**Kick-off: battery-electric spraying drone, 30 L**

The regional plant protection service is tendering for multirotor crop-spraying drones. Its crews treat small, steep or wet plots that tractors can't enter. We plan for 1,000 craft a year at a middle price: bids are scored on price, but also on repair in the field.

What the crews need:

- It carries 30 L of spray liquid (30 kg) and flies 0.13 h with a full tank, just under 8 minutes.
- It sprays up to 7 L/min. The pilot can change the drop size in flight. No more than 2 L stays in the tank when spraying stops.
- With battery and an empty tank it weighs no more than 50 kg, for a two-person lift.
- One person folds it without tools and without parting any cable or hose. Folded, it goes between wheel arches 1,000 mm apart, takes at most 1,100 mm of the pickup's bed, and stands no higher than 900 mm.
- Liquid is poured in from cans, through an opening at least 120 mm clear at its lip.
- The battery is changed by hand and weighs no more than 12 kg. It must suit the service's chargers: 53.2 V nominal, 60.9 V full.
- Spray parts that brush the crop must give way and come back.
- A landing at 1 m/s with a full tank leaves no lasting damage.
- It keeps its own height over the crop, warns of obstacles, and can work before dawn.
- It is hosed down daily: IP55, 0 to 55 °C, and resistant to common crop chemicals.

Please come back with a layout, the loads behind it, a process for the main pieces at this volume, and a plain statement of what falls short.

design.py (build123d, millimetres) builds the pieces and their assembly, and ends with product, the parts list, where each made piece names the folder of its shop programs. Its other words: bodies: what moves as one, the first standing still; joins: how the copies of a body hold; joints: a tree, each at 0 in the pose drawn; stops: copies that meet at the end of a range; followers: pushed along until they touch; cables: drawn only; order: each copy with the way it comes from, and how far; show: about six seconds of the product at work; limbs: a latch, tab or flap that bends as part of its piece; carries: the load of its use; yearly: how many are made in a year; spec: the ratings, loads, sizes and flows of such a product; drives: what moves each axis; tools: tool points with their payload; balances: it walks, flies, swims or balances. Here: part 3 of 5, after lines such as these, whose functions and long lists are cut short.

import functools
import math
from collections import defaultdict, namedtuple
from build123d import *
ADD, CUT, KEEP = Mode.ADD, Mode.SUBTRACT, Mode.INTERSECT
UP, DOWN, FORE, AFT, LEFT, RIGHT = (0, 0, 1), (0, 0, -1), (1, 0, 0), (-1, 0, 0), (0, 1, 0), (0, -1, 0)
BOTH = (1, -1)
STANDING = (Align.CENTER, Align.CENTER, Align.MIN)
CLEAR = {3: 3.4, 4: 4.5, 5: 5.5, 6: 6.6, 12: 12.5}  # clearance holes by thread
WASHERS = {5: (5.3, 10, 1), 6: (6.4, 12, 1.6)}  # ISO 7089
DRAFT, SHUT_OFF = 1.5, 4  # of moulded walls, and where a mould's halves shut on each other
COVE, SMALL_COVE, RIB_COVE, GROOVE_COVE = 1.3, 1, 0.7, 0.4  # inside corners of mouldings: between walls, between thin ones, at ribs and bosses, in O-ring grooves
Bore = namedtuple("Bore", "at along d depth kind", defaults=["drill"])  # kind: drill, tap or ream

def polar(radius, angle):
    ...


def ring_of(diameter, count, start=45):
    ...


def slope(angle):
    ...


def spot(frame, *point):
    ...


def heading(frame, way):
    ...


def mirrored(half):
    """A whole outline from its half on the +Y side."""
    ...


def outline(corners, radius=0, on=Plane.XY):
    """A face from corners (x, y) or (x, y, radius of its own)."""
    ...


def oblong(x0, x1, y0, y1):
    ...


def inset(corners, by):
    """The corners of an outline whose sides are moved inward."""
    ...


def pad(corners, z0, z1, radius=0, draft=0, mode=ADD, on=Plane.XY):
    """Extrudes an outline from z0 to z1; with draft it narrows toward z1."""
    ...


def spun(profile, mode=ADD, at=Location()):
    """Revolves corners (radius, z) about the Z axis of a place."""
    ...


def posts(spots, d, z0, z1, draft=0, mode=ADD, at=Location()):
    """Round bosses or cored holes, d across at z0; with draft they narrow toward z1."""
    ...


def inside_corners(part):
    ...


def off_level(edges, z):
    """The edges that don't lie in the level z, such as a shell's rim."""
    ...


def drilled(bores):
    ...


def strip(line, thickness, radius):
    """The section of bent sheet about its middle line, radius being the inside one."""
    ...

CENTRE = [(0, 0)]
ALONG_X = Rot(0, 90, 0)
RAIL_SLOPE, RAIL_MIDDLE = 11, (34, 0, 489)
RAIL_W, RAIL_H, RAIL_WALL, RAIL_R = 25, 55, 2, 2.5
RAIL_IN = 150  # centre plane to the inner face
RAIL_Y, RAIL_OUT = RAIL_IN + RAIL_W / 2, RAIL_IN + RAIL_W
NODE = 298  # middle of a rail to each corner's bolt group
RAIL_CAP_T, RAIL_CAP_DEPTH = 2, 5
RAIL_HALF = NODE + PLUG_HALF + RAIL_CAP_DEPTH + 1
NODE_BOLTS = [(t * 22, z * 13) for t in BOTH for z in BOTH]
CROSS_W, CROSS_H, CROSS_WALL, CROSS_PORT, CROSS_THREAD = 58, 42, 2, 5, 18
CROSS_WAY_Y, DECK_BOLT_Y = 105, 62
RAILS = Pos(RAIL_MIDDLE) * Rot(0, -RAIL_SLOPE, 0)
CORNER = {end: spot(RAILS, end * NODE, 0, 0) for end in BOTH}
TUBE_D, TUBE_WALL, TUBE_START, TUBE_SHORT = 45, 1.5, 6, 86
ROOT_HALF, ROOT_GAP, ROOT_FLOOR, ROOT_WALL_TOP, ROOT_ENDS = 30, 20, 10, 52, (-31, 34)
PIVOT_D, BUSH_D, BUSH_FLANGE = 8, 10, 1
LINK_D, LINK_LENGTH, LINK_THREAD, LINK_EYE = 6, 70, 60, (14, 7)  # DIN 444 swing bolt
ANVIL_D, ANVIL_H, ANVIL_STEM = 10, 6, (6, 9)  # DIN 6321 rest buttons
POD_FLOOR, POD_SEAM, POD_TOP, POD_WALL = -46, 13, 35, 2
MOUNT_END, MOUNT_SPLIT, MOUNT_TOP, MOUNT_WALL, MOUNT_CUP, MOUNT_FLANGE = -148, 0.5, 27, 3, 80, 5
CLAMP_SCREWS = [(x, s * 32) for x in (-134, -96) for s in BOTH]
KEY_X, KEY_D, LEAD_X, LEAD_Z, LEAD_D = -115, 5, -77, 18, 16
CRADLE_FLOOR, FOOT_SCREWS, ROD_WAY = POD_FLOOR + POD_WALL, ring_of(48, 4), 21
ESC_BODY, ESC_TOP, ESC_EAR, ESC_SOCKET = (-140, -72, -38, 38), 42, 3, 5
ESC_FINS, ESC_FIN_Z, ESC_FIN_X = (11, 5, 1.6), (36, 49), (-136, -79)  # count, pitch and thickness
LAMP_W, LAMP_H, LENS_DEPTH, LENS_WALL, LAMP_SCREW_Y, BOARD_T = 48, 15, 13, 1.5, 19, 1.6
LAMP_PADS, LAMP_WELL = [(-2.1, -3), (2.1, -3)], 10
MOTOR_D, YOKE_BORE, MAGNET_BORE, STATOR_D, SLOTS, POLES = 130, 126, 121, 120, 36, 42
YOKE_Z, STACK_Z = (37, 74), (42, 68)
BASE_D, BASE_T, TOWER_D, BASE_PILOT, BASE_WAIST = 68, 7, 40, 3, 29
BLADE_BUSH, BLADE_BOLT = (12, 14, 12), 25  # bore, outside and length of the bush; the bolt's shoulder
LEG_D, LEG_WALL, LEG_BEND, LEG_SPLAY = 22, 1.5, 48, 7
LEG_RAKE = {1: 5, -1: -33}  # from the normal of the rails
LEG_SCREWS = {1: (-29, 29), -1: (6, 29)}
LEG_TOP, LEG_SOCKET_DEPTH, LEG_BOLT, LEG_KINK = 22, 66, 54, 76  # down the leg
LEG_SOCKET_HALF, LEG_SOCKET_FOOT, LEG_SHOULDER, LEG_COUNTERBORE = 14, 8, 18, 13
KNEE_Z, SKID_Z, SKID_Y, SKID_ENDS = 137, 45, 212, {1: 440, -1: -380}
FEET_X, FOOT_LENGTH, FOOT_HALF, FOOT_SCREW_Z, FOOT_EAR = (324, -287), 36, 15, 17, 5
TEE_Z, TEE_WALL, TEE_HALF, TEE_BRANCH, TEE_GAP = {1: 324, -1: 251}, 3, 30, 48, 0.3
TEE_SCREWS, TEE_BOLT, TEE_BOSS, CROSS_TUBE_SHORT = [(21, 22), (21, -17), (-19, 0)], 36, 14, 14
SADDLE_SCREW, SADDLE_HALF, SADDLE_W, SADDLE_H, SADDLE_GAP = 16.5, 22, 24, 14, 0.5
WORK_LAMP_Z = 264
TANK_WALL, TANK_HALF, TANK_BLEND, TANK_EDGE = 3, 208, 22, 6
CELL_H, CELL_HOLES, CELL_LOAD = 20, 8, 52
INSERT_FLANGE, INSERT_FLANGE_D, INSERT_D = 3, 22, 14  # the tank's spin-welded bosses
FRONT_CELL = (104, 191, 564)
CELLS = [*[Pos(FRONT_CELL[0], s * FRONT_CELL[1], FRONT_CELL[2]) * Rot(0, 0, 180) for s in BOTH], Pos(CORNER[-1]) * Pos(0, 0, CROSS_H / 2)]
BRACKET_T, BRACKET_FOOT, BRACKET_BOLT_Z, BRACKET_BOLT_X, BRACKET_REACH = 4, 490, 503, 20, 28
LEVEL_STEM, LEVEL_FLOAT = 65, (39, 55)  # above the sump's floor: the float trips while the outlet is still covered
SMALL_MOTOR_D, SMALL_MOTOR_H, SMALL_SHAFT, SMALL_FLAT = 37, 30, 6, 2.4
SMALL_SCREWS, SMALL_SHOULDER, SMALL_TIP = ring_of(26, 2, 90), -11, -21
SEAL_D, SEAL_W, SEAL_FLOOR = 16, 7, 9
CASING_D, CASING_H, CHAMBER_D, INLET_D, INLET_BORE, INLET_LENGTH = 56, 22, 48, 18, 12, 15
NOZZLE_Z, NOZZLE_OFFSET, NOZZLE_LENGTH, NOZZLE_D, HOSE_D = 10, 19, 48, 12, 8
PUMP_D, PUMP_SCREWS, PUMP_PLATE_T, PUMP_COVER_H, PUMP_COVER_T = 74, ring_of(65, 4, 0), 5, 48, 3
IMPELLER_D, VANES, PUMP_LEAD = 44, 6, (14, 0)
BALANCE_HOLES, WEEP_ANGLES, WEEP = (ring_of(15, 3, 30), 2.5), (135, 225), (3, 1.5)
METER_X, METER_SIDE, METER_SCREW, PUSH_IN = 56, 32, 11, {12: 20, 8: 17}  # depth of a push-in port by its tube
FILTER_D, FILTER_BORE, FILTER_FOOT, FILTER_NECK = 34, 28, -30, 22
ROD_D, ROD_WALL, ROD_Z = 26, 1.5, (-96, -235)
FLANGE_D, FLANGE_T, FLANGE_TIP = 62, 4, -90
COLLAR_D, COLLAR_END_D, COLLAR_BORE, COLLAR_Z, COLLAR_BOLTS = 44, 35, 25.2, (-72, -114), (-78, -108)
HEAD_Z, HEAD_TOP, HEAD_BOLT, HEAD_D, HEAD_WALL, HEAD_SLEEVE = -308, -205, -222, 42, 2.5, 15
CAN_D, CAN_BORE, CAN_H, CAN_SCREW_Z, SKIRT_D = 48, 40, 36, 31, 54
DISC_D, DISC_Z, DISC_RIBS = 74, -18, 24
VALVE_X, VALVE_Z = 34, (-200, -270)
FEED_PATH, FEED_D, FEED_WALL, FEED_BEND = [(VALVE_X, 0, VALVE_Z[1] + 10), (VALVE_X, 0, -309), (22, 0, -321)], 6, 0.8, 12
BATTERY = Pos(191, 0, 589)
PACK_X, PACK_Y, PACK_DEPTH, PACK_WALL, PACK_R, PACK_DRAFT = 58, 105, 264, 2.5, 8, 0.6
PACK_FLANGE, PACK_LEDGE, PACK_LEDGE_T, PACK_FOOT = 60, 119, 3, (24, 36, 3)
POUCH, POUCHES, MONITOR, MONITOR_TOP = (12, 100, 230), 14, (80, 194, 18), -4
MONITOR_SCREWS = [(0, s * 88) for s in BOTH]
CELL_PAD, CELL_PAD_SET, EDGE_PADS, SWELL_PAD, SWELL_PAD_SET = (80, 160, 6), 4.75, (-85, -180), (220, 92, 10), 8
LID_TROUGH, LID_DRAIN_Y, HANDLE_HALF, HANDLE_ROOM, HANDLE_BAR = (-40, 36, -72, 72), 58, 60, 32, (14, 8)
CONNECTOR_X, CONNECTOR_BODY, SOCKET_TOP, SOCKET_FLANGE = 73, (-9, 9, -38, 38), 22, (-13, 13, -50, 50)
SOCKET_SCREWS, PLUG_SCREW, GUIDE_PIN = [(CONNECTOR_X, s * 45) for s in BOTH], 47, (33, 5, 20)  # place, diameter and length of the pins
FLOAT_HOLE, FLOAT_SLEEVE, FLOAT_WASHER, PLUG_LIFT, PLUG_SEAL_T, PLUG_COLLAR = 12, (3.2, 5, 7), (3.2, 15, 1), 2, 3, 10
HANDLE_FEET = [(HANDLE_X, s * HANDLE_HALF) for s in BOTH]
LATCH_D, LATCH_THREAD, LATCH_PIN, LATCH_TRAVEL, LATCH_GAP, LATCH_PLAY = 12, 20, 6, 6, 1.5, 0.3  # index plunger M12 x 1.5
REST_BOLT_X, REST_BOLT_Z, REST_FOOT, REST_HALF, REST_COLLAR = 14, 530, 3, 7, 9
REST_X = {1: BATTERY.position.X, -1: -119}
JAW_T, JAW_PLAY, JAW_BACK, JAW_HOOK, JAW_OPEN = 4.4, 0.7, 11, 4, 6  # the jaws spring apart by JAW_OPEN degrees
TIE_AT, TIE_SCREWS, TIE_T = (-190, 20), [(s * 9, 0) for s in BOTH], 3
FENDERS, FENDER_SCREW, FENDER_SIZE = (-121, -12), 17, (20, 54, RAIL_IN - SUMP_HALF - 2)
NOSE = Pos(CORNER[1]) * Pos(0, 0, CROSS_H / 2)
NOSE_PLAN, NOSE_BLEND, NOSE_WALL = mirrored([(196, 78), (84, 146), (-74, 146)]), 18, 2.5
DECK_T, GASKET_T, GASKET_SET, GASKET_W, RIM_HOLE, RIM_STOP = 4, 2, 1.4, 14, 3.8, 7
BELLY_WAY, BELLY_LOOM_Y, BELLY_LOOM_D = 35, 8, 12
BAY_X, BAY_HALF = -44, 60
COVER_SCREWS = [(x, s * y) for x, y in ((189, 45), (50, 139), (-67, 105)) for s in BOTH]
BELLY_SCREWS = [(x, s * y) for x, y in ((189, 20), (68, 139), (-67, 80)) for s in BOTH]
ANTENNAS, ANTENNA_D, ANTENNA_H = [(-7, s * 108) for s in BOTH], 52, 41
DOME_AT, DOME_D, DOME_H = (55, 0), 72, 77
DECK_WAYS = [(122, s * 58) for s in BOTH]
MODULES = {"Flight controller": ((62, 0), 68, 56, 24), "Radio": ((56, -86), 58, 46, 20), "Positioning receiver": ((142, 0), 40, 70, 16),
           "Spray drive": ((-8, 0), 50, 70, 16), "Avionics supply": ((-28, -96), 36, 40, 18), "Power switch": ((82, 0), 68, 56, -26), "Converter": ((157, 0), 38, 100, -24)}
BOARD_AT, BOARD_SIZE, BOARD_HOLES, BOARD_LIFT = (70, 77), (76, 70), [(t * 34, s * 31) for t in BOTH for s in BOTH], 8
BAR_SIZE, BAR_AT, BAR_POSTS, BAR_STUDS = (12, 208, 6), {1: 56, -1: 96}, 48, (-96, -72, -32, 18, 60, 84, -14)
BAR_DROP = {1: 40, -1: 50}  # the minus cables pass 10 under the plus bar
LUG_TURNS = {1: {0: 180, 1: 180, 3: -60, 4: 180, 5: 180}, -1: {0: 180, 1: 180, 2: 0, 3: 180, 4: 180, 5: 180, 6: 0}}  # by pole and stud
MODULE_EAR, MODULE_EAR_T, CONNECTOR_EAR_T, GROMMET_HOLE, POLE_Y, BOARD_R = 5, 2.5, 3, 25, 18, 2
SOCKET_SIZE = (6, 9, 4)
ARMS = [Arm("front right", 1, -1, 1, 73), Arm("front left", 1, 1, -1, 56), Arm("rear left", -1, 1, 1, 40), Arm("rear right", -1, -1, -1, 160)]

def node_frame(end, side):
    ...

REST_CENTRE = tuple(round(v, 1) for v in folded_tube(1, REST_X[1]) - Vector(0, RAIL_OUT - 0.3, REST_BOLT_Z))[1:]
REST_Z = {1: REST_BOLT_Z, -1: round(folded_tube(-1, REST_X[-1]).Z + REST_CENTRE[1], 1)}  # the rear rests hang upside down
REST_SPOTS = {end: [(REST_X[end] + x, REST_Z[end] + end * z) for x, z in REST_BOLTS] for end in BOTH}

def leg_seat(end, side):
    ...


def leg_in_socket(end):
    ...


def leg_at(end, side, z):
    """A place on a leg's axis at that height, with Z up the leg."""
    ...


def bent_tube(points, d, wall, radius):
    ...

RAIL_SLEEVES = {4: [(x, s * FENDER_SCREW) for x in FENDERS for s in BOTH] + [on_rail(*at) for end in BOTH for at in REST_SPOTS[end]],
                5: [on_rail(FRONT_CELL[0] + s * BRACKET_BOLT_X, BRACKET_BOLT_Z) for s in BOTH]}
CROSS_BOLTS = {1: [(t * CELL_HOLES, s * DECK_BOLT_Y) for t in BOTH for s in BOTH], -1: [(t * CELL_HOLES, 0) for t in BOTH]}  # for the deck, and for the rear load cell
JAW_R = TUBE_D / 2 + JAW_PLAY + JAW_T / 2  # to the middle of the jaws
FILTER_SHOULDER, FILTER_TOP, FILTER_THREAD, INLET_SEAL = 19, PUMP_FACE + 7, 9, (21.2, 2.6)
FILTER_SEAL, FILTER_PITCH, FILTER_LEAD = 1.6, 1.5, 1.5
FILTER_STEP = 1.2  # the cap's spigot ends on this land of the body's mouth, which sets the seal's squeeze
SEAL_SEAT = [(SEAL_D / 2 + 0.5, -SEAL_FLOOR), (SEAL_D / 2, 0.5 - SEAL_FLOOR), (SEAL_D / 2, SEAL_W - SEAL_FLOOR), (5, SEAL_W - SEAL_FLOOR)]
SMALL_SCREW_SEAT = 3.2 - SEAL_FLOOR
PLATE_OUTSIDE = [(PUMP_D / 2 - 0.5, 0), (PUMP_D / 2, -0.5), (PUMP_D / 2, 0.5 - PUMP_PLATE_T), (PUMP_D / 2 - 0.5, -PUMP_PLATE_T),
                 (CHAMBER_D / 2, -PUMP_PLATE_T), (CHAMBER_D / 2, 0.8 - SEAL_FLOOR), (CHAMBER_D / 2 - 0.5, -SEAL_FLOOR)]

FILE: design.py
def motor_screw_holes():
    posts(SMALL_SCREWS, CLEAR[3], -SEAL_FLOOR, 0, mode=CUT)
    posts(SMALL_SCREWS, 6, -SEAL_FLOOR, SMALL_SCREW_SEAT, mode=CUT)


def make_pump_plate():
    with BuildPart() as plate:
        spun([(5, 0), *PLATE_OUTSIDE, *SEAL_SEAT])
        posts(PUMP_SCREWS, CLEAR[4], -SEAL_FLOOR, 0, mode=CUT)
        for angle in WEEP_ANGLES:  # what passes the seal runs out here, not into the motor
            pad(oblong(0, PUMP_D, -WEEP[0] / 2, WEEP[0] / 2), 0, -WEEP[1], mode=CUT, on=Plane(Rot(0, 0, angle)))
        motor_screw_holes()
    return plate.part


def pump_cover_profile(wall):
    r = CASING_D / 2 - 0.5 - wall
    return [(0, 0), (r, 0), (r - 1.2, PUMP_COVER_H - wall, 5 - wall), (0, PUMP_COVER_H - wall)]


def make_pump_cover():
    with BuildPart() as cover:
        spun(pump_cover_profile(0))
        posts(CENTRE, PUMP_D, 0, PUMP_COVER_T, DRAFT)
        spun(pump_cover_profile(2.2), CUT)
        posts(PUMP_SCREWS, CLEAR[4], 0, PUMP_COVER_T, mode=CUT)
        posts([PUMP_LEAD], 5.5, PUMP_COVER_H - 3, PUMP_COVER_H, mode=CUT)  # for the motor lead, whose potting isn't drawn
    return cover.part


def shaft_socket():
    """The flatted end of a small motor's shaft, with draft."""
    with BuildPart() as socket:
        posts(CENTRE, SMALL_SHAFT, SMALL_TIP, SMALL_SHOULDER, -0.55)
        pad(oblong(SMALL_FLAT, SMALL_SHAFT, -SMALL_SHAFT, SMALL_SHAFT), SMALL_TIP, SMALL_SHOULDER, 0, 0.55, CUT)
    return socket.part


HUB_END = SMALL_TIP - 1.5


def make_impeller():
    with BuildPart() as impeller:
        posts(CENTRE, 2 * IMPELLER_D, SMALL_SHOULDER, SMALL_SHOULDER - 2)
        posts(CENTRE, 10, SMALL_SHOULDER - 1, HUB_END, 1)
        for k in range(VANES):  # straight, so that one impeller serves both hands
            pad(oblong(8, IMPELLER_D / 2 - 0.4, -0.9, 0.9), SMALL_SHOULDER - 1, HUB_END - 0.5, 0.5, 1, on=Plane(Rot(0, 0, 360 * k / VANES)))
        fillet(inside_corners(impeller.part), SMALL_COVE)
        posts(CENTRE, IMPELLER_D, SMALL_SHOULDER, HUB_END - 1, DRAFT, KEEP)
        add(shaft_socket(), mode=CUT)
        posts(CENTRE, CLEAR[3], SMALL_TIP, HUB_END, mode=CUT)
        posts(*BALANCE_HOLES, SMALL_SHOULDER, SMALL_SHOULDER - 2, mode=CUT)  # they leave the seal at suction pressure
    return impeller.part


# ---------------------------------------------------------------- atomizers

def cross_bore(z, d, width, way=RIGHT):
    return Bore(Vector(0, 0, z) - Vector(way) * (width / 2), way, d, width)


FLANGE_HOLES = [cross_bore(COLLAR_BOLTS[0], CLEAR[4], ROD_D + 1)]
ROD_HOLES = [cross_bore(COLLAR_BOLTS[1], CLEAR[4], ROD_D), cross_bore(HEAD_BOLT, CLEAR[4], ROD_D, AFT)]
VALVE_INLET, VALVE_LEAD = VALVE_Z[1] + 21, VALVE_Z[1] + 31
HEAD_HOLES = [cross_bore(HEAD_BOLT, CLEAR[4], HEAD_D + 1, AFT), *[Bore((s * (HEAD_D / 2 + 0.2), 0, HEAD_BOLT), (-s, 0, 0), 7.5, 3.2) for s in BOTH],
              *[Bore((0, s * (SKIRT_D / 2 + 1), HEAD_Z + CAN_SCREW_Z), (0, -s, 0), CLEAR[3], 5) for s in BOTH],
              *[Bore((HEAD_D / 2 + 1, 0, z), AFT, d, 5) for z, d in ((VALVE_INLET, HOSE_D + 3), (VALVE_LEAD, 5))]]
CAN_THREADS = [Bore((0, s * CAN_D / 2, CAN_SCREW_Z), (0, -s, 0), 3, 5, "tap") for s in BOTH]
CAN_DRAINS = [Bore((x, y, 0), DOWN, 3, SEAL_FLOOR) for x, y in ring_of(CAN_BORE - 3.4, 2, 45)]
CAN_OUTSIDE = [(CAN_D / 2 - 0.5, CAN_H), (CAN_D / 2, CAN_H - 0.5), (CAN_D / 2, 6 - SEAL_FLOOR), (CAN_D / 2 - 6, -SEAL_FLOOR)]


def flange_moulding():
    under = POD_FLOOR - FLANGE_T
    with BuildPart() as flange:
        for k in range(2):
            pad(oblong(-FLANGE_D / 2, FLANGE_D / 2, -1.5, 1.5), under, COLLAR_Z[0], draft=1, on=Plane(Rot(0, 0, 90 * k)))
        spun([(0, under), (FLANGE_D / 2 - 3, under), (ROD_D / 2 + 2, COLLAR_Z[0]), (0, COLLAR_Z[0])], KEEP)
        posts(CENTRE, FLANGE_D, POD_FLOOR, under, DRAFT)
        posts(CENTRE, ROD_D + 0.6, under, FLANGE_TIP, 0.55)
        fillet(off_level(inside_corners(flange.part), COLLAR_Z[0]), COVE)
        posts(CENTRE, ROD_WAY, FLANGE_TIP, POD_FLOOR, -0.55, CUT)
        posts(FOOT_SCREWS, CLEAR[4], POD_FLOOR, under, mode=CUT)
    return flange.part


def make_rod_flange():
    with BuildPart() as flange:
        add(flange_moulding())
        drilled(FLANGE_HOLES)
    return flange.part


def make_rod_collar():
    """Lets the rod swing aside when the head strikes the crop."""
    (top, foot), end = COLLAR_Z, COLLAR_END_D / 2
    with BuildPart() as collar:
        spun([(COLLAR_BORE / 2, top), (end, top, 1), (end, top - 11, 2), (COLLAR_D / 2 + 1.5, (top + foot) / 2, 12), (end, foot + 11, 2), (end, foot, 1), (COLLAR_BORE / 2, foot)])
        drilled([cross_bore(z, CLEAR[4], COLLAR_END_D) for z in COLLAR_BOLTS])
    return collar.part


def make_drop_rod():
    with BuildPart() as rod:
        spun(oblong(ROD_D / 2 - ROD_WALL, ROD_D / 2, *ROD_Z))
        drilled(ROD_HOLES)
    return rod.part


HEAD_RIM = HEAD_Z + CAN_H - 10


def head_moulding():
    r, seat, skirt, rod = HEAD_D / 2, HEAD_Z + CAN_H, SKIRT_D / 2, ROD_D / 2 + 0.05
    top, low = (r + (HEAD_BOLT - z) * slope(0.6) for z in (HEAD_TOP, seat))
    with BuildPart() as head:
        spun([(rod + 0.3, HEAD_TOP), (top, HEAD_TOP, 2), (low, seat + 3, 1), (skirt - 0.1, seat + 3, 1.5), (skirt + 0.05, HEAD_RIM), (CAN_D / 2 + 0.2, HEAD_RIM), (CAN_D / 2 + 0.08, seat),
              (low - HEAD_WALL, seat), (top - HEAD_WALL, HEAD_TOP - HEAD_WALL), (rod + 2.1, HEAD_TOP - HEAD_WALL), (rod + 1.8, ROD_Z[1] + 4), (rod, ROD_Z[1] + 4)])
    return head.part


def make_atomizer_cap():
    with BuildPart() as head:
        add(head_moulding())
        drilled(HEAD_HOLES)
    return head.part


def make_atomizer_can():
    with BuildPart() as can:
        spun([(5, 0), (CAN_BORE / 2, 0), (CAN_BORE / 2, CAN_H - 0.5), (CAN_BORE / 2 + 0.5, CAN_H), *CAN_OUTSIDE, *SEAL_SEAT])
        motor_screw_holes()
        drilled(CAN_THREADS + CAN_DRAINS)
    return can.part


def make_atomizer_disc():
    r = DISC_D / 2
    with BuildPart() as disc:
        spun([(0, SMALL_SHOULDER), (5, SMALL_SHOULDER), (5.3, DISC_Z, 1), (22, DISC_Z), (r - 0.1, DISC_Z + 2.5), (r, DISC_Z + 0.7), (22, DISC_Z - 2), (5.3, DISC_Z - 2), (5, HUB_END), (0, HUB_END)])
        with BuildSketch(Plane.XY.offset(DISC_Z + 0.8)):  # teeth break the film into drops
            with PolarLocations(r - 4.5, DISC_RIBS):
                Rectangle(8, 1.4)
        extrude(amount=3.2)
        add(shaft_socket(), mode=CUT)
        posts(CENTRE, CLEAR[3], SMALL_TIP, HUB_END, mode=CUT)
    return disc.part


def make_feed_pipe():
    with BuildPart() as pipe:
        bent_tube(FEED_PATH, FEED_D, FEED_WALL, FEED_BEND)
    return pipe.part


# ---------------------------------------------------------------- deck and boards

def module_screws(name):
    (x, y), _, width, _ = MODULES[name]
    return [(x, y + s * (width / 2 + MODULE_EAR)) for s in BOTH]


CONNECTOR_ON_DECK = BATTERY.position.X + CONNECTOR_X - NOSE.position.X
DECK_BOLTS = CROSS_BOLTS[1]
BOARD_POSTS = [(BOARD_AT[0] + x, BOARD_AT[1] + y) for x, y in BOARD_HOLES]
BAR_FEET = [(x, s * BAR_POSTS) for x in BAR_AT.values() for s in BOTH]
CONNECTOR_SCREWS = [(CONNECTOR_ON_DECK, s * PLUG_SCREW) for s in BOTH]
PLUG_LEADS = [(0, k * POLE_Y) for k in (1, 0, -1)]
DECK_THREADS = [*[Bore((x, y, DECK_T), DOWN, 3, DECK_T, "tap") for x, y in [*COVER_SCREWS, *BELLY_SCREWS, *BOARD_POSTS, *CONNECTOR_SCREWS, *(p for name in MODULES for p in module_screws(name))]],
                *[Bore((x, y, DECK_T), DOWN, 4, DECK_T, "tap") for x, y in BAR_FEET]]


def deck_blank():
    with BuildPart() as deck:
        with BuildSketch():
            add(outline(NOSE_PLAN, NOSE_BLEND))
            for spots, d in ((DECK_BOLTS, CLEAR[5]), (DECK_WAYS, GROMMET_HOLE), ([(CONNECTOR_ON_DECK, y) for _, y in PLUG_LEADS], PLUG_COLLAR + 3)):
                with Locations(spots):
                    Circle(d / 2, mode=CUT)
        extrude(amount=DECK_T)
    return deck.part


def make_deck():
    with BuildPart() as deck:
        add(deck_blank())
        drilled(DECK_THREADS)
    return deck.part


def make_nose_gasket():
    bay = oblong(-120, BAY_X, -BAY_HALF, BAY_HALF)
    with BuildPart() as gasket:
        with BuildSketch():
            add(outline(NOSE_PLAN, NOSE_BLEND))
            add(outline(inset(NOSE_PLAN, GASKET_W), 5) - outline(inset(bay, -6), 14), mode=CUT)
            add(outline(bay, 8), mode=CUT)
            with Locations(COVER_SCREWS):
                Circle(RIM_STOP / 2 + 0.1, mode=CUT)
        extrude(amount=GASKET_T)
    return gasket.part


def make_plug_seal():
    """Shuts the deck's holes under the floating plug"""
    with BuildPart() as seal:
        pad(oblong(*CONNECTOR_BODY), 0, PLUG_SEAL_T, 3)
        posts(PLUG_LEADS, PLUG_COLLAR, 0, PLUG_SEAL_T, mode=CUT)
    return seal.part


BAR_HOLES = [*[Bore((0, y, BAR_SIZE[2]), DOWN, 5, BAR_SIZE[2], "tap") for y in BAR_STUDS], *[Bore((0, s * BAR_POSTS, BAR_SIZE[2]), DOWN, CLEAR[4], BAR_SIZE[2]) for s in BOTH]]


def make_bus_bar():
    with BuildPart() as bar:
        with BuildSketch():
            Rectangle(*BAR_SIZE[:2])
        extrude(amount=BAR_SIZE[2])
        drilled(BAR_HOLES)
    return bar.part


def bare_board(length, width, holes):
    with BuildPart() as board:
        with BuildSketch():
            RectangleRounded(length, width, BOARD_R)
            with Locations(holes):
                Circle(3.2 / 2, mode=CUT)
        extrude(amount=BOARD_T)
    return board.part


LAMP_SCREWS = [(s * LAMP_SCREW_Y, 0) for s in BOTH]


def make_spray_board():
    return bare_board(*BOARD_SIZE, BOARD_HOLES)


def make_lamp_board():
    return bare_board(LAMP_W, LAMP_H, LAMP_SCREWS)


# ---------------------------------------------------------------- standard parts

SCREW_HEADS = {3: (5.5, 2.5), 4: (7, 3), 5: (8.5, 4), 6: (10, 5)}  # head, key
NUT_SIZES = {3: (5.5, 2.4, 4), 4: (7, 3.2, 5), 5: (8, 4.7, 6.2), 6: (10, 5.2, 7)}  # across flats, hexagon, height
TAPPING_HEADS = {2.9: (5.5, 2.4), 4.2: (8, 3.5)}


def key_socket(across_flats, top, depth):
    pad(ring_of(across_flats / math.cos(math.pi / 6), 6, 0), top, top - depth, mode=CUT)


def make_screw(d, length):
    head, key = SCREW_HEADS[d]
    with BuildPart() as screw:
        spun([(0, -length), (0.38 * d, -length), (d / 2, 0.12 * d - length), (d / 2, 0), (head / 2, 0), (head / 2, 0.9 * d), (head / 2 - 0.1 * d, d), (0, d)])
        key_socket(key, d, 0.55 * d)
    return screw.part


def make_tapping_screw(d, length):
    head, high = TAPPING_HEADS[d]
    with BuildPart() as screw:
        spun([(0, -length), (0.1 * d, -length), (d / 2, 0.8 * d - length), (d / 2, 0), (head / 2, 0), (head / 2, high, high / 2), (0, high)])
    return screw.part


def make_lock_nut(d):
    flats, hexagon, high = NUT_SIZES[d]
    with BuildPart() as nut:
        with BuildSketch():
            RegularPolygon(flats / 2, 6, major_radius=False)
        extrude(amount=hexagon)
        Cylinder(0.47 * flats, high, align=STANDING)
        Hole(d / 2)
    return nut.part


def make_thin_nut(d, flats, high):
    with BuildPart() as nut:
        with BuildSketch():
            RegularPolygon(flats / 2, 6, major_radius=False)
            Circle(d / 2, mode=CUT)
        extrude(amount=high)
    return nut.part


def make_ring(bore, outside, width):
    """A washer, or one ring of a bearing."""
    with BuildPart() as ring:
        spun(oblong(bore / 2, outside / 2, 0, width))
    return ring.part


def make_o_ring(bore, cord):
    with BuildPart() as ring:
        Torus((bore + cord) / 2, cord / 2)
    return ring.part


SHOULDER_SCREWS = {6: (5, 9.5, 10, 4.5, 3), 8: (6, 11, 13, 5.5, 4)}  # ISO 7379: thread, its length, head, its height, key


def make_shoulder_screw(d, length):
    thread, reach, head, high, key = SHOULDER_SCREWS[d]
    with BuildPart() as screw:
        spun([(0, -reach), (thread / 2 - 0.5, -reach), (thread / 2, 0.5 - reach), (thread / 2, 0), (d / 2 - 0.01, 0), (d / 2 - 0.01, length), (head / 2, length), (head / 2, length + high - 0.6), (head / 2 - 0.6, length + high), (0, length + high)])
        key_socket(key, length + high, 0.6 * high)
    return screw.part


def make_swing_bolt():
    eye, wide = LINK_EYE
    with BuildPart() as bolt:
        Cylinder(eye / 2, wide)
        spun([(0, 0), (LINK_D / 2, 0), (LINK_D / 2, LINK_LENGTH - 0.7), (LINK_D / 2 - 0.7, LINK_LENGTH), (0, LINK_LENGTH)], at=ALONG_X)
        Hole(LINK_D / 2 + 0.02)
    return bolt.part


def make_rest_button():
    r, length = ANVIL_STEM[0] / 2 + 0.01, ANVIL_STEM[1]
    with BuildPart() as button:
        spun([(0, -length), (r - 0.4, -length), (r, 1 - length), (r, 0), (ANVIL_D / 2, 0), (ANVIL_D / 2, ANVIL_H - 0.5), (ANVIL_D / 2 - 0.5, ANVIL_H), (0, ANVIL_H)])
    return button.part


def make_hinge_bush():
    with BuildPart() as bush:
        spun([(PIVOT_D / 2 + 0.02, -9), (BUSH_D / 2 - 0.4, -9), (BUSH_D / 2 + 0.04, -8.2), (BUSH_D / 2 + 0.04, 0), (7.5, 0), (7.5, BUSH_FLANGE), (PIVOT_D / 2 + 0.02, BUSH_FLANGE)])
    return bush.part


def make_blade_bush():
    bore, outside, length = BLADE_BUSH
    with BuildPart() as bush:
        spun([(bore / 2, 0), (outside / 2 - 0.2, 0), (outside / 2, 0.6), (outside / 2, length - 0.6), (outside / 2 - 0.2, length), (bore / 2, length)])
    return bush.part


def make_rail_cap():
    with BuildPart() as cap:
        pad(oblong(-RAIL_H / 2, RAIL_H / 2, -RAIL_W / 2, RAIL_W / 2), 0, RAIL_CAP_T, RAIL_R)
        lip = inset(oblong(-RAIL_H / 2, RAIL_H / 2, -RAIL_W / 2, RAIL_W / 2), RAIL_WALL)
        pad(lip, 0, -RAIL_CAP_DEPTH, 1)
        pad(inset(lip, 2), 0, -RAIL_CAP_DEPTH, mode=CUT)
    return cap.part


def make_tie_mount():
    with BuildPart() as mount:
        pad(oblong(-13.5, 13.5, -4.5, 4.5), 0, TIE_T, 4)
        pad(oblong(-4.5, 4.5, -4.5, 4.5), 0, 5.5)
        pad(oblong(-2.7, 2.7, -5, 5), 1.8, 3.8, mode=CUT)
        posts(TIE_SCREWS, CLEAR[3], 0, TIE_T, mode=CUT)
    return mount.part


def make_grommet(hole, bore, panel):
    """The panel lies between Z = 0 and its thickness."""
    with BuildPart() as grommet:
        spun([(bore / 2, -2), (hole / 2 + 1.8, -2), (hole / 2 + 2.5, -1.3), (hole / 2 + 2.5, 0), (hole / 2, 0), (hole / 2, panel), (hole / 2 + 1, panel), (hole / 2 - 0.5, panel + 2), (bore / 2, panel + 2)])
    return grommet.part


# Each lead's hole as (x, y, diameter). In the frame's seal Y points outward, and the holes of the front (1) and the rear (-1) arm's leads are listed in turn.
FRAME_SEAL_HOLES = {1: [(-3.3, 3.6, 5.5), (3.3, 3.6, 5.5), (0, 9.5, 3)], -1: [(-3.3, -7.5, 5.5), (3.3, -7.5, 5.5), (0, -2, 3), (7, -2, 4), (-7, -2, 3)]}
BELLY_SEAL_HOLES = {side: [(x, side * BELLY_LOOM_Y + y, 3 if k else 4) for k, (x, y) in enumerate(ring_of(BELLY_LOOM_D, 7))] for side in BOTH}


def make_cable_seal(hole, panel, leads):
    """A closed grommet whose web grips each lead in a hole of its own."""
    with BuildPart() as seal:
        add(make_grommet(hole, hole - 3, panel))
        posts(CENTRE, hole, 0, panel)
        for x, y, d in leads[1] + leads[-1]:
            posts([(x, y)], d, 0, panel, mode=CUT)
    return seal.part

def make_lead_bush():
    """Lines the way from the arm up to the speed controller."""
    foot, crest = TUBE_D / 2 - 1.5, TUBE_D / 2 + MOUNT_WALL
    low, high = (LEAD_D / 2 + 0.15 + (z - LEAD_Z) * slope(3) for z in (foot, crest))
    with BuildPart() as bush:
        spun([(6.25, foot), (low, foot), (high, crest), (high + 2, crest), (high + 2, MOUNT_TOP), (6.25, MOUNT_TOP)])
    return bush.part


def make_tank_insert():
    """A closed boss of the tank's own plastic, with a blind steel thread moulded in."""
    r, flange = INSERT_D / 2, INSERT_FLANGE_D / 2
    with BuildPart() as insert:
        spun([(2.5, -INSERT_FLANGE), (flange, -INSERT_FLANGE), (flange, 0), (r, 0), (r, TANK_WALL), (r - 0.5, 12, 2), (0, 12), (0, 9), (2.5, 9)])
    return insert.part


def make_standoff(d, flats, length):
    """A stud below, a tapped hole above."""
    with BuildPart() as standoff:
        with BuildSketch():
            RegularPolygon(flats / 2, 6, major_radius=False)
        extrude(amount=length)
        posts(CENTRE, d, 0, -5)
        posts(CENTRE, d, length, length - 2 * d, mode=CUT)
    return standoff.part


LUG_REACH, LUG_AXIS = 22, 4.8


def make_cable_lug():
    with BuildPart() as lug:
        pad(oblong(-5.5, 13, -5.5, 5.5), 0, 1, 4)
        spun(oblong(3.5, 4.5, 10, LUG_REACH), at=Pos(0, 0, LUG_AXIS) * ALONG_X)
        posts(CENTRE, 5.3, 0, 1, mode=CUT)
    return lug.part


# ---------------------------------------------------------------- units that are bought complete

def make_motor_stator():
    """Wound laminations on a spoked hub"""
    z0, z1 = STACK_Z
    with BuildPart() as stator:
        with BuildSketch(Plane.XY.offset(z0)):
            Circle(STATOR_D / 2)
            Circle(TOWER_D / 2 + 0.03, mode=CUT)
            with PolarLocations(STATOR_D / 2, SLOTS):
                Rectangle(24, 1.6, mode=CUT)
            with PolarLocations(33, 8):
                Circle(9, mode=CUT)
        extrude(amount=z1 - z0)
        for z, end in ((z0, z0 - 4), (z1, z1 + 4)):  # end turns
            spun(oblong(STATOR_D / 2 - 13, STATOR_D / 2 - 2, z, end))
    return stator.part


def make_motor_magnet_ring():
    with BuildPart() as ring:
        spun([(YOKE_BORE / 2, YOKE_Z[0]), (MOTOR_D / 2, YOKE_Z[0]), (MOTOR_D / 2, YOKE_Z[1]), (YOKE_BORE / 2, YOKE_Z[1])])
        with BuildSketch(Plane.XY.offset(STACK_Z[0])):
            with PolarLocations(MAGNET_BORE / 2, POLES):
                Rectangle(3, 7.5, align=(Align.MIN, Align.CENTER))
        extrude(amount=STACK_Z[1] - STACK_Z[0])
    return ring.part


LAMP_SEAT = Plane((ESC_BODY[0], 0, MOUNT_TOP + LAMP_H / 2), LEFT, AFT).location
ESC_THREADS = [Bore(spot(LAMP_SEAT, x, y, 0), FORE, 3, 6) for x, y in LAMP_SCREWS]


def make_speed_controller():
    """It loses about 40 W in hover; 200 cm2 of fins in the wash, its case and the mount carry that off at a rise of 30 K."""
    (count, pitch, thick), (root, tip), front = ESC_FINS, ESC_FIN_Z, ESC_BODY[1]
    with BuildPart() as controller:
        pad(oblong(*ESC_BODY), MOUNT_TOP, ESC_TOP, 3)
        pad(oblong(ESC_FIN_X[0] + 6, front, -count * pitch / 2, count * pitch / 2), root, ESC_TOP, mode=CUT)
        with Locations((sum(ESC_FIN_X) / 2, 0, root)), GridLocations(0, pitch, 1, count):
            Box(ESC_FIN_X[1] - ESC_FIN_X[0], thick, tip - root, align=STANDING)
        for x, y in CLAMP_SCREWS:
            pad(oblong(x - 7, x + 5.5, y - math.copysign(5.5, y), 2 * y), MOUNT_TOP + ESC_EAR, ESC_TOP, 4, mode=CUT)
        posts(CLAMP_SCREWS, CLEAR[5], MOUNT_TOP, ESC_TOP, mode=CUT)
        drilled(ESC_THREADS)
        pad(oblong(-5, 5, LAMP_PADS[0][1] - 2.5, LAMP_PADS[0][1] + 2.5), 0, -LAMP_WELL, 2, mode=CUT, on=Plane(LAMP_SEAT))
        pad([(LEAD_X + x, y) for x, y in mirrored([(7, 3), (3, 7), (-5, 7)])], MOUNT_TOP, MOUNT_TOP + ESC_SOCKET, 1, mode=CUT)  # keyed sockets for supply and signal, and for the phases
        pad([(y, MOUNT_TOP + z) for z, y in mirrored([(1, 9), (6, 9), (7.5, 7)])], front - ESC_SOCKET, front, mode=CUT, on=Plane.YZ)
    return controller.part


SMALL_THREADS = [Bore((x, y, 0), UP, 3, 5) for x, y in SMALL_SCREWS]


def make_spray_motor_stator():
    r, top = SMALL_MOTOR_D / 2, SMALL_MOTOR_H
    with BuildPart() as stator:
        spun([(3.05, 0), (r, 0), (r, top - 0.7), (r - 0.7, top), (0, top), (0, top - 1), (3.05, top - 1), (3.05, top - 6), (8.3, top - 6), (8.3, 6), (3.05, 6)])
        drilled(SMALL_THREADS)
        with Locations((*PUMP_LEAD, top - SOCKET_SIZE[2])):
            Box(*SOCKET_SIZE, align=STANDING, mode=CUT)
    return stator.part


def make_spray_motor_rotor():
    r, top = SMALL_SHAFT / 2, SMALL_MOTOR_H
    with BuildPart() as rotor:
        spun([(0, SMALL_TIP), (r - 0.4, SMALL_TIP), (r, SMALL_TIP + 0.4), (r, 6.1), (8, 6.1), (8, top - 6.1), (r, top - 6.1), (r, top - 2), (0, top - 2)])
        pad(oblong(SMALL_FLAT, SMALL_SHAFT, -SMALL_SHAFT, SMALL_SHAFT), SMALL_SHOULDER, SMALL_TIP, mode=CUT)
        posts(CENTRE, 3, SMALL_TIP, SMALL_TIP + 8, mode=CUT)
    return rotor.part


VALVE_MOUTH, VALVE_SOCKET = HEAD_D / 2 + 0.6, 5
VALVE_THREADS = [Bore((HEAD_SLEEVE, 0, HEAD_BOLT), FORE, 4, 12)]


def make_valve():
    """Shuts the hose off at the head, so that it doesn't drip."""
    (top, foot), mouth, seat = VALVE_Z, VALVE_MOUTH, (VALVE_X + 7.5, 0, VALVE_INLET - 7)
    with BuildPart() as valve:
        spun([(0, top), (9, top, 2), (9, top - 14), (11.5, top - 14), (11.5, foot + 10), (6, foot + 7), (6, foot), (0, foot)], at=Pos(VALVE_X, 0, 0))
        posts(CENTRE, 7, HEAD_SLEEVE, VALVE_X, at=Pos(0, 0, HEAD_BOLT) * ALONG_X)
        posts(CENTRE, HOSE_D + 4, mouth, VALVE_X, at=Pos(0, 0, VALVE_INLET) * ALONG_X)
        pad(oblong(-3, 3, VALVE_LEAD - 2, VALVE_LEAD + 2), mouth, mouth + VALVE_SOCKET, 0.5, mode=CUT, on=Plane.YZ)  # socket of the coil
        drilled([*VALVE_THREADS, Bore((mouth, 0, VALVE_INLET), FORE, HOSE_D, PUSH_IN[HOSE_D]), Bore((mouth, 0, VALVE_INLET), FORE, 5, seat[0] + 2.2 - mouth), Bore(seat, UP, 3.6, 7),
                 Bore(Vector(seat) + (2, 0, 0), AFT, 4, 10), Bore((VALVE_X, 0, foot), UP, FEED_D - 0.1, 10), Bore((VALVE_X, 0, foot), UP, 4.4, seat[2] + 2.1 - foot)])
    return valve.part


METER_OUTLET = (6, 0, METER_SIDE - 5)


def make_flow_meter():
    """Its push-in ports take the pump's nozzle and the hose."""
    half, mouth = METER_SIDE / 2, NOZZLE_LENGTH - PUSH_IN[NOZZLE_D] - METER_X
    with BuildPart() as meter:
        pad(oblong(-half, half, -half, half), 0, METER_SIDE, 4)
        posts([METER_OUTLET[:2]], HOSE_D + 5, METER_SIDE, METER_OUTLET[2] + PUSH_IN[HOSE_D])
        posts(CENTRE, NOZZLE_D + 6, mouth, -half + 1, at=Pos(0, 0, NOZZLE_Z) * ALONG_X)
        drilled([Bore(METER_OUTLET, UP, HOSE_D, 20)])
        posts([(0, s * METER_SCREW) for s in BOTH], 7.6, METER_SIDE - 2, METER_SIDE, mode=CUT)
        drilled([Bore((mouth, 0, NOZZLE_Z), FORE, NOZZLE_D + 0.25, PUSH_IN[NOZZLE_D] + 0.5), Bore((-half, 0, NOZZLE_Z), FORE, HOSE_D, half + 10), Bore(METER_OUTLET, DOWN, 6, METER_OUTLET[2] - NOZZLE_Z)])
        posts([(0, s * METER_SCREW) for s in BOTH], CLEAR[4], 0, METER_SIDE, mode=CUT)
    return meter.part


def make_filter_mesh():
    floor, rim = FILTER_FOOT - FILTER_SEAL, FILTER_BORE / 2 - FILTER_STEP - 0.55
    with BuildPart() as mesh:
        spun([(0, floor), (11, floor), (11, FILTER_SHOULDER), (9.5, FILTER_SHOULDER), (9.5, floor + 2), (0, floor + 2)])
        for k in range(3):  # windows that the gauze covers
            pad(oblong(-12, 12, -3, 3), floor + 6, FILTER_SHOULDER - 5, mode=CUT, on=Plane(Rot(0, 0, 30 + 60 * k)))
        spun([(10, FILTER_SHOULDER - 2), (rim, FILTER_SHOULDER - 2), (rim, FILTER_SHOULDER, SMALL_COVE), (10, FILTER_SHOULDER)])
    return mesh.part


def make_level_switch():
    low, high = LEVEL_FLOAT
    with BuildPart() as switch:
        spun([(0, -6), (13.3, -6), (14, -5.3), (14, -2), (FILTER_NECK / 2, -2), (FILTER_NECK / 2, 5), (FILTER_NECK / 2 + 0.4, 5), (10, 8), (4, 8),
              (4, low), (7.5, low), (7.5, high), (4, high), (4, LEVEL_STEM), (0, LEVEL_STEM)])
    return switch.part


CELL_THREADS = [Bore((s * CELL_HOLES, 0, 0), UP, 5, 15) for s in BOTH]


def make_load_cell():
    """Only its foot and its load pad touch anything, so the beam between them bends freely."""
    half, root, tip, relief = 12, 15, CELL_LOAD - 9, 1.5
    with BuildPart() as cell:
        pad([(-root, 0), (root, 0), (root, relief), (tip, relief), (tip, 0), (CELL_LOAD + 9, 0), (CELL_LOAD + 9, CELL_H), (tip, CELL_H), (tip, CELL_H - relief), (-root, CELL_H - relief)], -half, half, on=Plane.XZ)
        with BuildSketch(Plane.XZ), Locations(((root + tip) / 2, CELL_H / 2)):
            SlotOverall(tip - root - 2, 11)
        extrude(amount=half, both=True, mode=CUT)
        drilled([*CELL_THREADS, Bore((CELL_LOAD, 0, 0), UP, CLEAR[5], CELL_H)])
    return cell.part


STUD = 9


def studded(profile):
    """A round unit that stands on an M12 stud."""
    with BuildPart() as unit:
        spun([(0, -STUD), (5.5, -STUD), (6, 0.5 - STUD), (6, 0), *profile, (0, profile[-1][1])])
    return unit.part


def make_antenna():
    return studded([(14, 0), (14, 2), (ANTENNA_D / 2, 3), (ANTENNA_D / 2 - 0.5, ANTENNA_H, 4)])


def make_radar_dome():
    return studded([(DOME_D / 2 + 3, 0), (DOME_D / 2 + 3, 6), (DOME_D / 2, 9), (DOME_D / 2 - 1, DOME_H, 5)])


def make_breather():
    return studded([(8.5, 0), (8.5, 5, 1.5)])


def make_power_button():
    return studded([(7.5, 0), (7, 1.5), (4.5, 1.5), (4.5, 2.5)])


def make_camera():
    """Hangs from its stud and looks forward and down."""
    lens = Pos(8, 0, 20) * Rot(0, 70, 0)
    with BuildPart() as camera:
        add(studded([(11, 0), (11, 10)]))
        pad(oblong(-12, 12, -22, 22), -14, 12, 5, on=Plane(lens))
        spun([(0, 12), (9, 12), (9, 21), (7, 21), (6, 19), (0, 20)], at=lens)
    return camera.part


SADDLE_THREADS = [Bore((s * SADDLE_SCREW, 0, 0), UP, 4, 9) for s in BOTH]


def make_work_lamp():
    panel = Plane(Pos(0, -16, 30) * Rot(26, 0, 0))
    with BuildPart() as lamp:
        pad([(22, 0), (22, 30), (8, 30), (6, 43), (-26, 27), (-22, 0)], -SADDLE_HALF, SADDLE_HALF, on=Plane.YZ)
        pad(oblong(-32, 32, -42, 42), 0, 15, 7, on=panel)
        pad(oblong(-28, 28, -38, 38), 14, 15, 4, mode=CUT, on=panel)
        drilled(SADDLE_THREADS)
    return lamp.part


def make_radar():
    with BuildPart() as radar:
        pad(oblong(-30, 30, -30, 30), 0, 15, 7)
        chamfer(radar.edges().group_by(Axis.Z)[-1], 2)
        drilled(SADDLE_THREADS)
    return radar.part


def make_whip_antenna():
    with BuildPart() as whip:
        pad(oblong(-SADDLE_HALF, SADDLE_HALF, -8, 8), 0, 10, 4)
        spun([(0, 10), (5, 10), (5, 18), (3.5, 20), (3, 58, 2), (0, 58)])
        drilled(SADDLE_THREADS)
    return whip.part


def module_sockets(name, side):
    _, length, width, height = MODULES[name]
    count = (length - 4) // 8
    first = count - 3 if name == "Power switch" else 0  # its main terminals take the room of the others
    return [(8 * (k - (count - 1) / 2), side * (width / 2 - 9), abs(height) - SOCKET_SIZE[2]) for k in range(first, count)]


def make_module(name):
    """A cased unit with two ears, and a row of keyed sockets along each side."""
    (x, y), length, width, height = MODULES[name]
    screws = [(u - x, v - y) for u, v in module_screws(name)]
    with BuildPart() as module:
        pad(oblong(-length / 2, length / 2, -width / 2, width / 2), 0, abs(height), 3)
        chamfer(module.edges().group_by(Axis.Z)[-1], 1.5)
        pad(oblong(-6, 6, screws[1][1] - 4.5, screws[0][1] + 4.5), 0, MODULE_EAR_T, 3)
        posts(screws, CLEAR[3], 0, MODULE_EAR_T, mode=CUT)
        with Locations(module_sockets(name, 1) + module_sockets(name, -1)):
            Box(*SOCKET_SIZE, align=STANDING, mode=CUT)
    return module.part


CELLS_FOOT = PACK_WALL - PACK_DEPTH + CELL_PAD_SET
MONITOR_FOOT = MONITOR_TOP - MONITOR[2]


def make_battery_cells():
    thick, wide, high = POUCH
    with BuildPart() as stack:
        Box(wide - 4, thick * POUCHES, high, align=STANDING)
        with GridLocations(0, thick, 1, POUCHES):
            Box(wide, thick - 2, high, align=STANDING)  # the pouches' sealed edges
    return stack.part


def make_battery_monitor():
    with BuildPart() as monitor:
        Box(*MONITOR, align=STANDING)
        posts(MONITOR_SCREWS, CLEAR[3], 0, MONITOR[2], mode=CUT)
        posts(MONITOR_SCREWS, 8, 0, MONITOR[2] - 3, mode=CUT)
        posts(HANDLE_FEET, 12, MONITOR[2] - 3, MONITOR[2], mode=CUT)
    return monitor.part


BLADES_Y, SIGNAL_PINS = [s * POLE_Y + 4.5 * k for s in BOTH for k in range(-2, 3)], [(3 * t, 2 * s) for t in BOTH for s in BOTH]
CONNECTOR_H = BATTERY.position.Z - PACK_LEDGE_T - 1 - NOSE.position.Z - DECK_T  # the housings stay 1 apart, so that the guides carry the pack


def make_battery_plug():
    """It floats 1.5 each way on rubber mounts, more than the pack's play in its guides; its tapered pins line it up 8 before the blades meet."""
    (y, d, length), top = GUIDE_PIN, CONNECTOR_H
    with BuildPart() as plug:
        pad(oblong(*CONNECTOR_BODY), PLUG_LIFT, top, 3)
        pad(oblong(*CONNECTOR_BODY[:2], -PLUG_SCREW - 9, PLUG_SCREW + 9), PLUG_LIFT, PLUG_LIFT + CONNECTOR_EAR_T, 8)
        posts([(0, s * PLUG_SCREW) for s in BOTH], FLOAT_HOLE, 0, top, mode=CUT)
        posts(PLUG_LEADS, PLUG_COLLAR, PLUG_LIFT, -DECK_T - 1)
        with Locations([(0, v, top) for v in BLADES_Y]):
            Box(11, 1.5, 12, align=STANDING)
        chamfer(plug.edges().group_by(Axis.Z)[-1], 0.5)
        posts(SIGNAL_PINS, 1.5, top, top + 8)
        for s in BOTH:
            spun([(0, 0), (d / 2, 0), (d / 2, length - 6), (0.75, length), (0, length)], at=Pos(0, s * y, top))
    return plug.part


def make_battery_socket():
    """Origin level with the case's rim. Its contacts are moulded in, in blind pockets."""
    (y, d, length), mouth, screws = GUIDE_PIN, -PACK_LEDGE_T, [(0, v) for _, v in SOCKET_SCREWS]
    with BuildPart() as socket:
        pad(oblong(*CONNECTOR_BODY), mouth, SOCKET_TOP, 3)
        pad(oblong(*SOCKET_FLANGE), GASKET_SET, GASKET_SET + CONNECTOR_EAR_T, 3)
        posts(screws, 6, 0, GASKET_SET)
        posts(screws, CLEAR[3], 0, SOCKET_TOP, mode=CUT)
        with Locations([(0, v, mouth) for v in BLADES_Y]):
            Box(12, 1.7, 14, align=STANDING, mode=CUT)
        posts(SIGNAL_PINS, 1.7, mouth, mouth + 10, mode=CUT)
        for s in BOTH:
            spun([(0, 0), (d / 2 + 1.5, 0), (d / 2 + 0.05, 1.5), (d / 2 + 0.05, length + 1), (0, length + 1)], CUT, Pos(0, s * y, mouth))
    return socket.part


HANDLE_THREADS = [Bore((0, s * HANDLE_HALF, 0), UP, 5, 10) for s in BOTH]


def make_battery_handle():
    wide, thick = HANDLE_BAR
    bar = HANDLE_ROOM + thick / 2
    with BuildPart() as handle:
        pad(strip([(-HANDLE_HALF, 0), (-HANDLE_HALF, bar), (HANDLE_HALF, bar), (HANDLE_HALF, 0)], thick, 4), -wide / 2, wide / 2, on=Plane.YZ)
        posts([(0, s * HANDLE_HALF) for s in BOTH], 20, 0, 12, 5)
        drilled(HANDLE_THREADS)
    return handle.part


def make_latch_body():
    """Origin under the hexagon; the thread points to -Z."""
    r = LATCH_D / 2
    with BuildPart() as body:
        spun([(0, -LATCH_THREAD), (r - 0.9, -LATCH_THREAD), (r, 0.9 - LATCH_THREAD), (r, 0), (0, 0)])
        with BuildSketch():
            RegularPolygon(14 / 2, 6, major_radius=False)
        extrude(amount=7)
        Hole(LATCH_PIN / 2 + 0.03)
    return body.part


def make_latch_plunger():
    r, tip = LATCH_PIN / 2, -LATCH_THREAD - LATCH_TRAVEL
    with BuildPart() as plunger:
        spun([(0, tip), (r - 0.5, tip), (r, tip + 0.5), (r, 7.3), (7.75, 7.3), (7.75, 16, 8), (12.5, 21, 3), (12.5, 26, 3), (6, 31.3, 8), (0, 31.3)])
    return plunger.part


# ---------------------------------------------------------------- putting it together

PLACES, BODIES, JOINS, ORDER = defaultdict(list), defaultdict(list, frame=[]), [], []
JOINTS, STOPS, LIMBS, FOLLOWERS, DRIVES = [], [], [], [], []
HERE, FLIP = Location(), Rot(180, 0, 0)


def xyz(vector):
    return [round(v, 6) for v in Vector(vector)]


class Bench:
    """Places copies in a frame and on a body, and notes the order in which they go in."""

    def __init__(self, frame=HERE, body="frame", steps=None):
        self.frame, self.body, self.steps = frame, body, [] if steps is None else steps

    def at(self, place=HERE, body=None):
        return Bench(self.frame * place, body or self.body, self.steps)

    def copy(self, piece, place=HERE):
        PLACES[piece].append(self.frame * place)
        BODIES[self.body].append(name := f"{piece}-{len(PLACES[piece])}")
        return name

    def step(self, names, way, travel, **how):
        self.steps.append({"put": names, **({} if {"along", "path"} & set(how) else {"from": xyz(heading(self.frame, way)), "travel": travel}), **how})

    def put(self, piece, place=HERE, way=UP, travel=80, join=None, **how):
        name = self.copy(piece, place)
        self.step([name], way, travel, **how)
        if join:
            JOINS.append([name, *join])
        return name

    def fasten(self, piece, places, travel=70, join=None):
        """Screws, nuts and washers come in along their own axes."""
        names = [self.copy(piece, place) for place in places]
        self.step(names, heading(places[0], UP if travel > 0 else DOWN), abs(travel))
        JOINS.extend([name, *join] for name in names if join)
        return names

    def screws(self, size, spots, z, way=1, sunk=8, lock="thread lock"):
        """Heads on the face at z, on its upper (1) or lower (-1) side."""
        piece = f"Screw {size}" + f", {lock}" * bool(lock) if size[0] == "M" else f"Tapping screw {size}"
        return self.fasten(piece, [Pos(x, y, z) * (HERE if way > 0 else FLIP) for x, y in spots], float(size.split("x")[1]) + sunk)

    def washers(self, d, spots, z):
        """Under the face at z; gives the height of their own underside."""
        self.fasten(f"Washer M{d}", [Pos(x, y, z) * FLIP for x, y in spots], 14)
        return z - WASHERS[d][2]

    def bolts(self, size, spots, head, nut):
        way = 1 if head > nut else -1
        self.screws(size, spots, head, way, lock=None)
        self.fasten(f"Lock nut {size.split('x')[0]}", [Pos(x, y, nut) * (FLIP if way > 0 else HERE) for x, y in spots], 14)

    def take(self, name, bench, way=UP, travel=150, **how):
        self.steps.append({"group": name, "steps": bench.steps})
        self.step([f"@{name}"], way, travel, **how)


def hinge(name, on, moves, frame, axis=UP, **more):
    JOINTS.append({"name": name, "type": "hinge", "on": on, "moves": moves, "at": xyz(frame.position), "axis": xyz(heading(frame, axis)), **more})


def sideways(side):
    """X forward and Z outward on that side; Y points down on the left and up on the right."""
    return Rot(-90 * side, 0, 0)


def seen_from(side, spots):
    return [(x, -side * z) for x, z in spots]


def cross_way(side):
    return Pos(0, side * CROSS_WAY_Y, -CROSS_H / 2) * Rot(0, 0, 90 - 90 * side)


def build_frame(line):
    for end in BOTH:
        cross = line.at(Pos(CORNER[end]))
        member = cross.put("Cross member")
        cross.fasten("Long spacer sleeve", [Pos(x, y, CROSS_WALL - CROSS_H / 2) for x, y in CROSS_BOLTS[end]])
        for side in BOTH:  # the front member opens into the belly, so it is sealed
            cross.fasten("Frame cable seal" if end > 0 else "Frame grommet", [cross_way(side)], -20, (member, "snap"))
        if end > 0:
            cross.fasten("Blanking plug", [Pos(x, y, -CROSS_H / 2) for x, y in CROSS_BOLTS[-1]], -20, (member, "snap"))
    for side in BOTH:
        bench = Bench(RAILS * Pos(0, side * RAIL_Y, 0))
        rail = bench.put("Side rail")
        for end in BOTH:
            bench.put("Rail plug", Pos(end * NODE, 0, 0), (end, 0, 0), 100)
            bench.put("Rail cap", Pos(end * RAIL_HALF, 0, 0) * Rot(0, 90 * end, 0), (end, 0, 0), join=(rail, "press"))  # its ribs are drawn pressed flat
        line.take(f"{SIDES[side]} rail", bench, (0, side, 0))
    for arm in ARMS:
        node = line.at(node_frame(arm.end, arm.side))
        node.put(f"{ENDS[arm.end]} hinge root", way=LEFT)
        node.at(sideways(1)).screws("M6x50", NODE_BOLTS, ROOT_FLOOR)


def clamp_on(bench, unit, join=None):
    """A unit on a pair of saddles, which its screws draw tight; the tube lies along Y."""
    bench.put("Saddle", HERE, UP, 25, join)
    bench.put("Saddle", FLIP, DOWN, 25, join)
    bench.put(unit, Pos(0, 0, SADDLE_H), travel=25)
    bench.screws("M4x35", [(s * SADDLE_SCREW, 0) for s in BOTH], -SADDLE_H, -1, lock="nylon patch")


def cross_tube_at(end):
    middle = leg_at(end, 1, TEE_Z[end]).position
    return Pos(middle.X, 0, middle.Z)


def work_lamp_at(side):
    return leg_at(1, side, WORK_LAMP_Z) * Plane((0, 0, 0), LEFT, FORE).location


SENSORS = [(1, "Radar", 0, 90, -1), (-1, "Radar", -10, -90, 1), (-1, "Radar", -75, 180, -1), (-1, "Whip antenna", 40, 180, 1)]  # end, unit, place across, turn, side of its lead


def build_landing_gear(line):
    for side in BOTH:
        bench = Bench()
        skid = bench.put(f"{SIDES[side].title()} skid")
        for x in FEET_X:
            foot = bench.at(Pos(x, side * SKID_Y, SKID_Z))
            foot.put("Foot", join=(skid, "clamp"), along=skid)
            foot.at(sideways(side)).bolts("M4x16", seen_from(side, [(0, FOOT_SCREW_Z)]), FOOT_EAR, -FOOT_EAR)
        for end in BOTH:
            seat = bench.at(leg_seat(end, side))
            seat.put(f"{ENDS[end]} leg socket", way=heading(leg_in_socket(end), UP))
            seat.at(leg_in_socket(end) * Pos(0, 0, -LEG_BOLT) * sideways(side)).bolts("M5x35", CENTRE, LEG_SOCKET_HALF, -LEG_SOCKET_HALF)
        line.take(f"{SIDES[side]} skid", bench, heading(RAILS, DOWN))
        for end in BOTH:
            line.at(leg_seat(end, side)).screws("M6x18", [(x, 0) for x in LEG_SCREWS[end]], -LEG_SOCKET_FOOT, -1)
    for end in BOTH:
        line.put(f"{ENDS[end]} cross tube", cross_tube_at(end) * Rot(0, -RAIL_SLOPE - LEG_RAKE[end], 0), (end, 0, 0))
        for side in BOTH:
            tee = line.at(leg_at(end, side, TEE_Z[end]) * Plane((0, 0, 0), (0, -side, 0), (-side, 0, 0)).location)
            for piece, way in (("Tee half", UP), ("Tee counter half", DOWN)):
                tee.put(piece, way=way, travel=30)
            tee.bolts("M4x12", TEE_SCREWS, TEE_GAP + TEE_WALL, -TEE_GAP - TEE_WALL)
            tee.bolts("M4x35", [polar(TEE_BOLT, LEG_SPLAY)], TEE_BOSS, -TEE_BOSS)
    for end, unit, y, turn, _ in SENSORS:
        clamp_on(line.at(cross_tube_at(end) * Pos(0, y, 0) * Rot(0, turn, 0)), unit)
    for side in BOTH:
        clamp_on(line.at(work_lamp_at(side)), "Work lamp", (f"{SIDES[side].title()} skid-1", "clamp"))


def guide_at(side):
    return Plane((BATTERY.position.X, side * RAIL_IN, BATTERY.position.Z - PACK_LEDGE_T), (side, 0, 0), (0, -side, 0)).location


def build_rest(line, end, side):
    """Its screws clamp through steel collars, not through the nylon. The front ones end in the battery's guide."""
    place = Pos(REST_X[end], side * RAIL_OUT, REST_Z[end]) * Rot(0, 0, 90 - 90 * side) * Rot(0, 90 - 90 * end, 0)
    rest = line.put("Arm rest", place, (0, side, 0))
    flank, spots, head = line.at(sideways(side)), seen_from(side, REST_SPOTS[end]), RAIL_OUT + REST_FOOT + 1
    for piece, z in (("Rest collar", RAIL_OUT), ("Large washer M4", RAIL_OUT + REST_FOOT)):
        flank.fasten(piece, [Pos(x, y, z) for x, y in spots], 14)
    if end > 0:
        flank.screws("4.2x45", spots, head)
    else:
        flank.fasten("Large washer M4", [Pos(x, y, RAIL_IN) * FLIP for x, y in spots], 14)
        flank.bolts("M4x40", spots, head, RAIL_IN - 1)
    for s, name in ((end, "upper"), (-end, "lower")):
        y, z = REST_CENTRE[0] - JAW_R, REST_CENTRE[1] + s * JAW_BACK
        LIMBS.append({"name": f"{ENDS[end].lower()} {SIDES[side]} rest {name} prong", "of": rest, "at": xyz(spot(place, 0, y, z)), "axis": xyz(heading(place, (s, 0, 0))), "range": [0, JAW_OPEN],
                      "box": [xyz((-REST_HALF - 1, y - JAW_T, min(z, z + s * JAW_R))), xyz((REST_HALF + 1, y + 3 * JAW_R, max(z, z + s * JAW_R)))]})
    return rest


def build_rail_fittings(line):
    rests = {}
    for side in BOTH:
        flank, outward = line.at(sideways(side)), Rot(0, 0, 90 - 90 * side)
        for d, spots in RAIL_SLEEVES.items():
            line.at(RAILS * sideways(side)).fasten(f"Spacer sleeve M{d}", [Pos(x, y, RAIL_IN) for x, y in seen_from(side, spots)], RAIL_W + 5)
        line.put("Tank bracket", Pos(FRONT_CELL[0], side * RAIL_OUT, FRONT_CELL[2]) * outward, (0, side, 0))
        spots = seen_from(side, [(FRONT_CELL[0] + s * BRACKET_BOLT_X, BRACKET_BOLT_Z) for s in BOTH])
        flank.bolts("M5x40", spots, RAIL_OUT + BRACKET_T, flank.washers(5, spots, RAIL_IN))
        line.put("Battery guide", guide_at(side), (0, -side, 0))
        for end in BOTH:
            rests[end, side] = build_rest(line, end, side)
        tie = line.at(RAILS * Pos(TIE_AT[0], side * RAIL_IN, TIE_AT[1]) * sideways(-side))
        tie.put("Tie mount", travel=20)
        tie.bolts("M3x35", TIE_SCREWS, -RAIL_W, TIE_T)
        for x in FENDERS:
            fender = line.at(RAILS * Pos(x, side * RAIL_IN, 0) * sideways(-side))
            fender.put("Tank fender")
            fender.screws("4.2x45", [(0, s * FENDER_SCREW) for s in BOTH], -RAIL_W, -1)
    for cell, size, under in zip(CELLS, ("M5x12", "M5x12", "M5x55"), (BRACKET_T, BRACKET_T, CROSS_H)):
        line.put("Load cell", cell)
        line.at(cell).screws(size, [(s * CELL_HOLES, 0) for s in BOTH], -under, -1)
    return rests


def through_wall(bench, unit, wall):
    bench.put(unit, travel=30)
    bench.fasten("Panel nut", [Pos(0, 0, -wall) * FLIP], 14)


def lug_at(pole, stud):
    """The minus bar (-1) is the plus bar (1) turned round."""
    return Pos(BAR_AT[pole], pole * BAR_STUDS[stud], -BAR_DROP[pole] - BAR_SIZE[2]) * Rot(0, 0, LUG_TURNS[pole][stud]) * FLIP
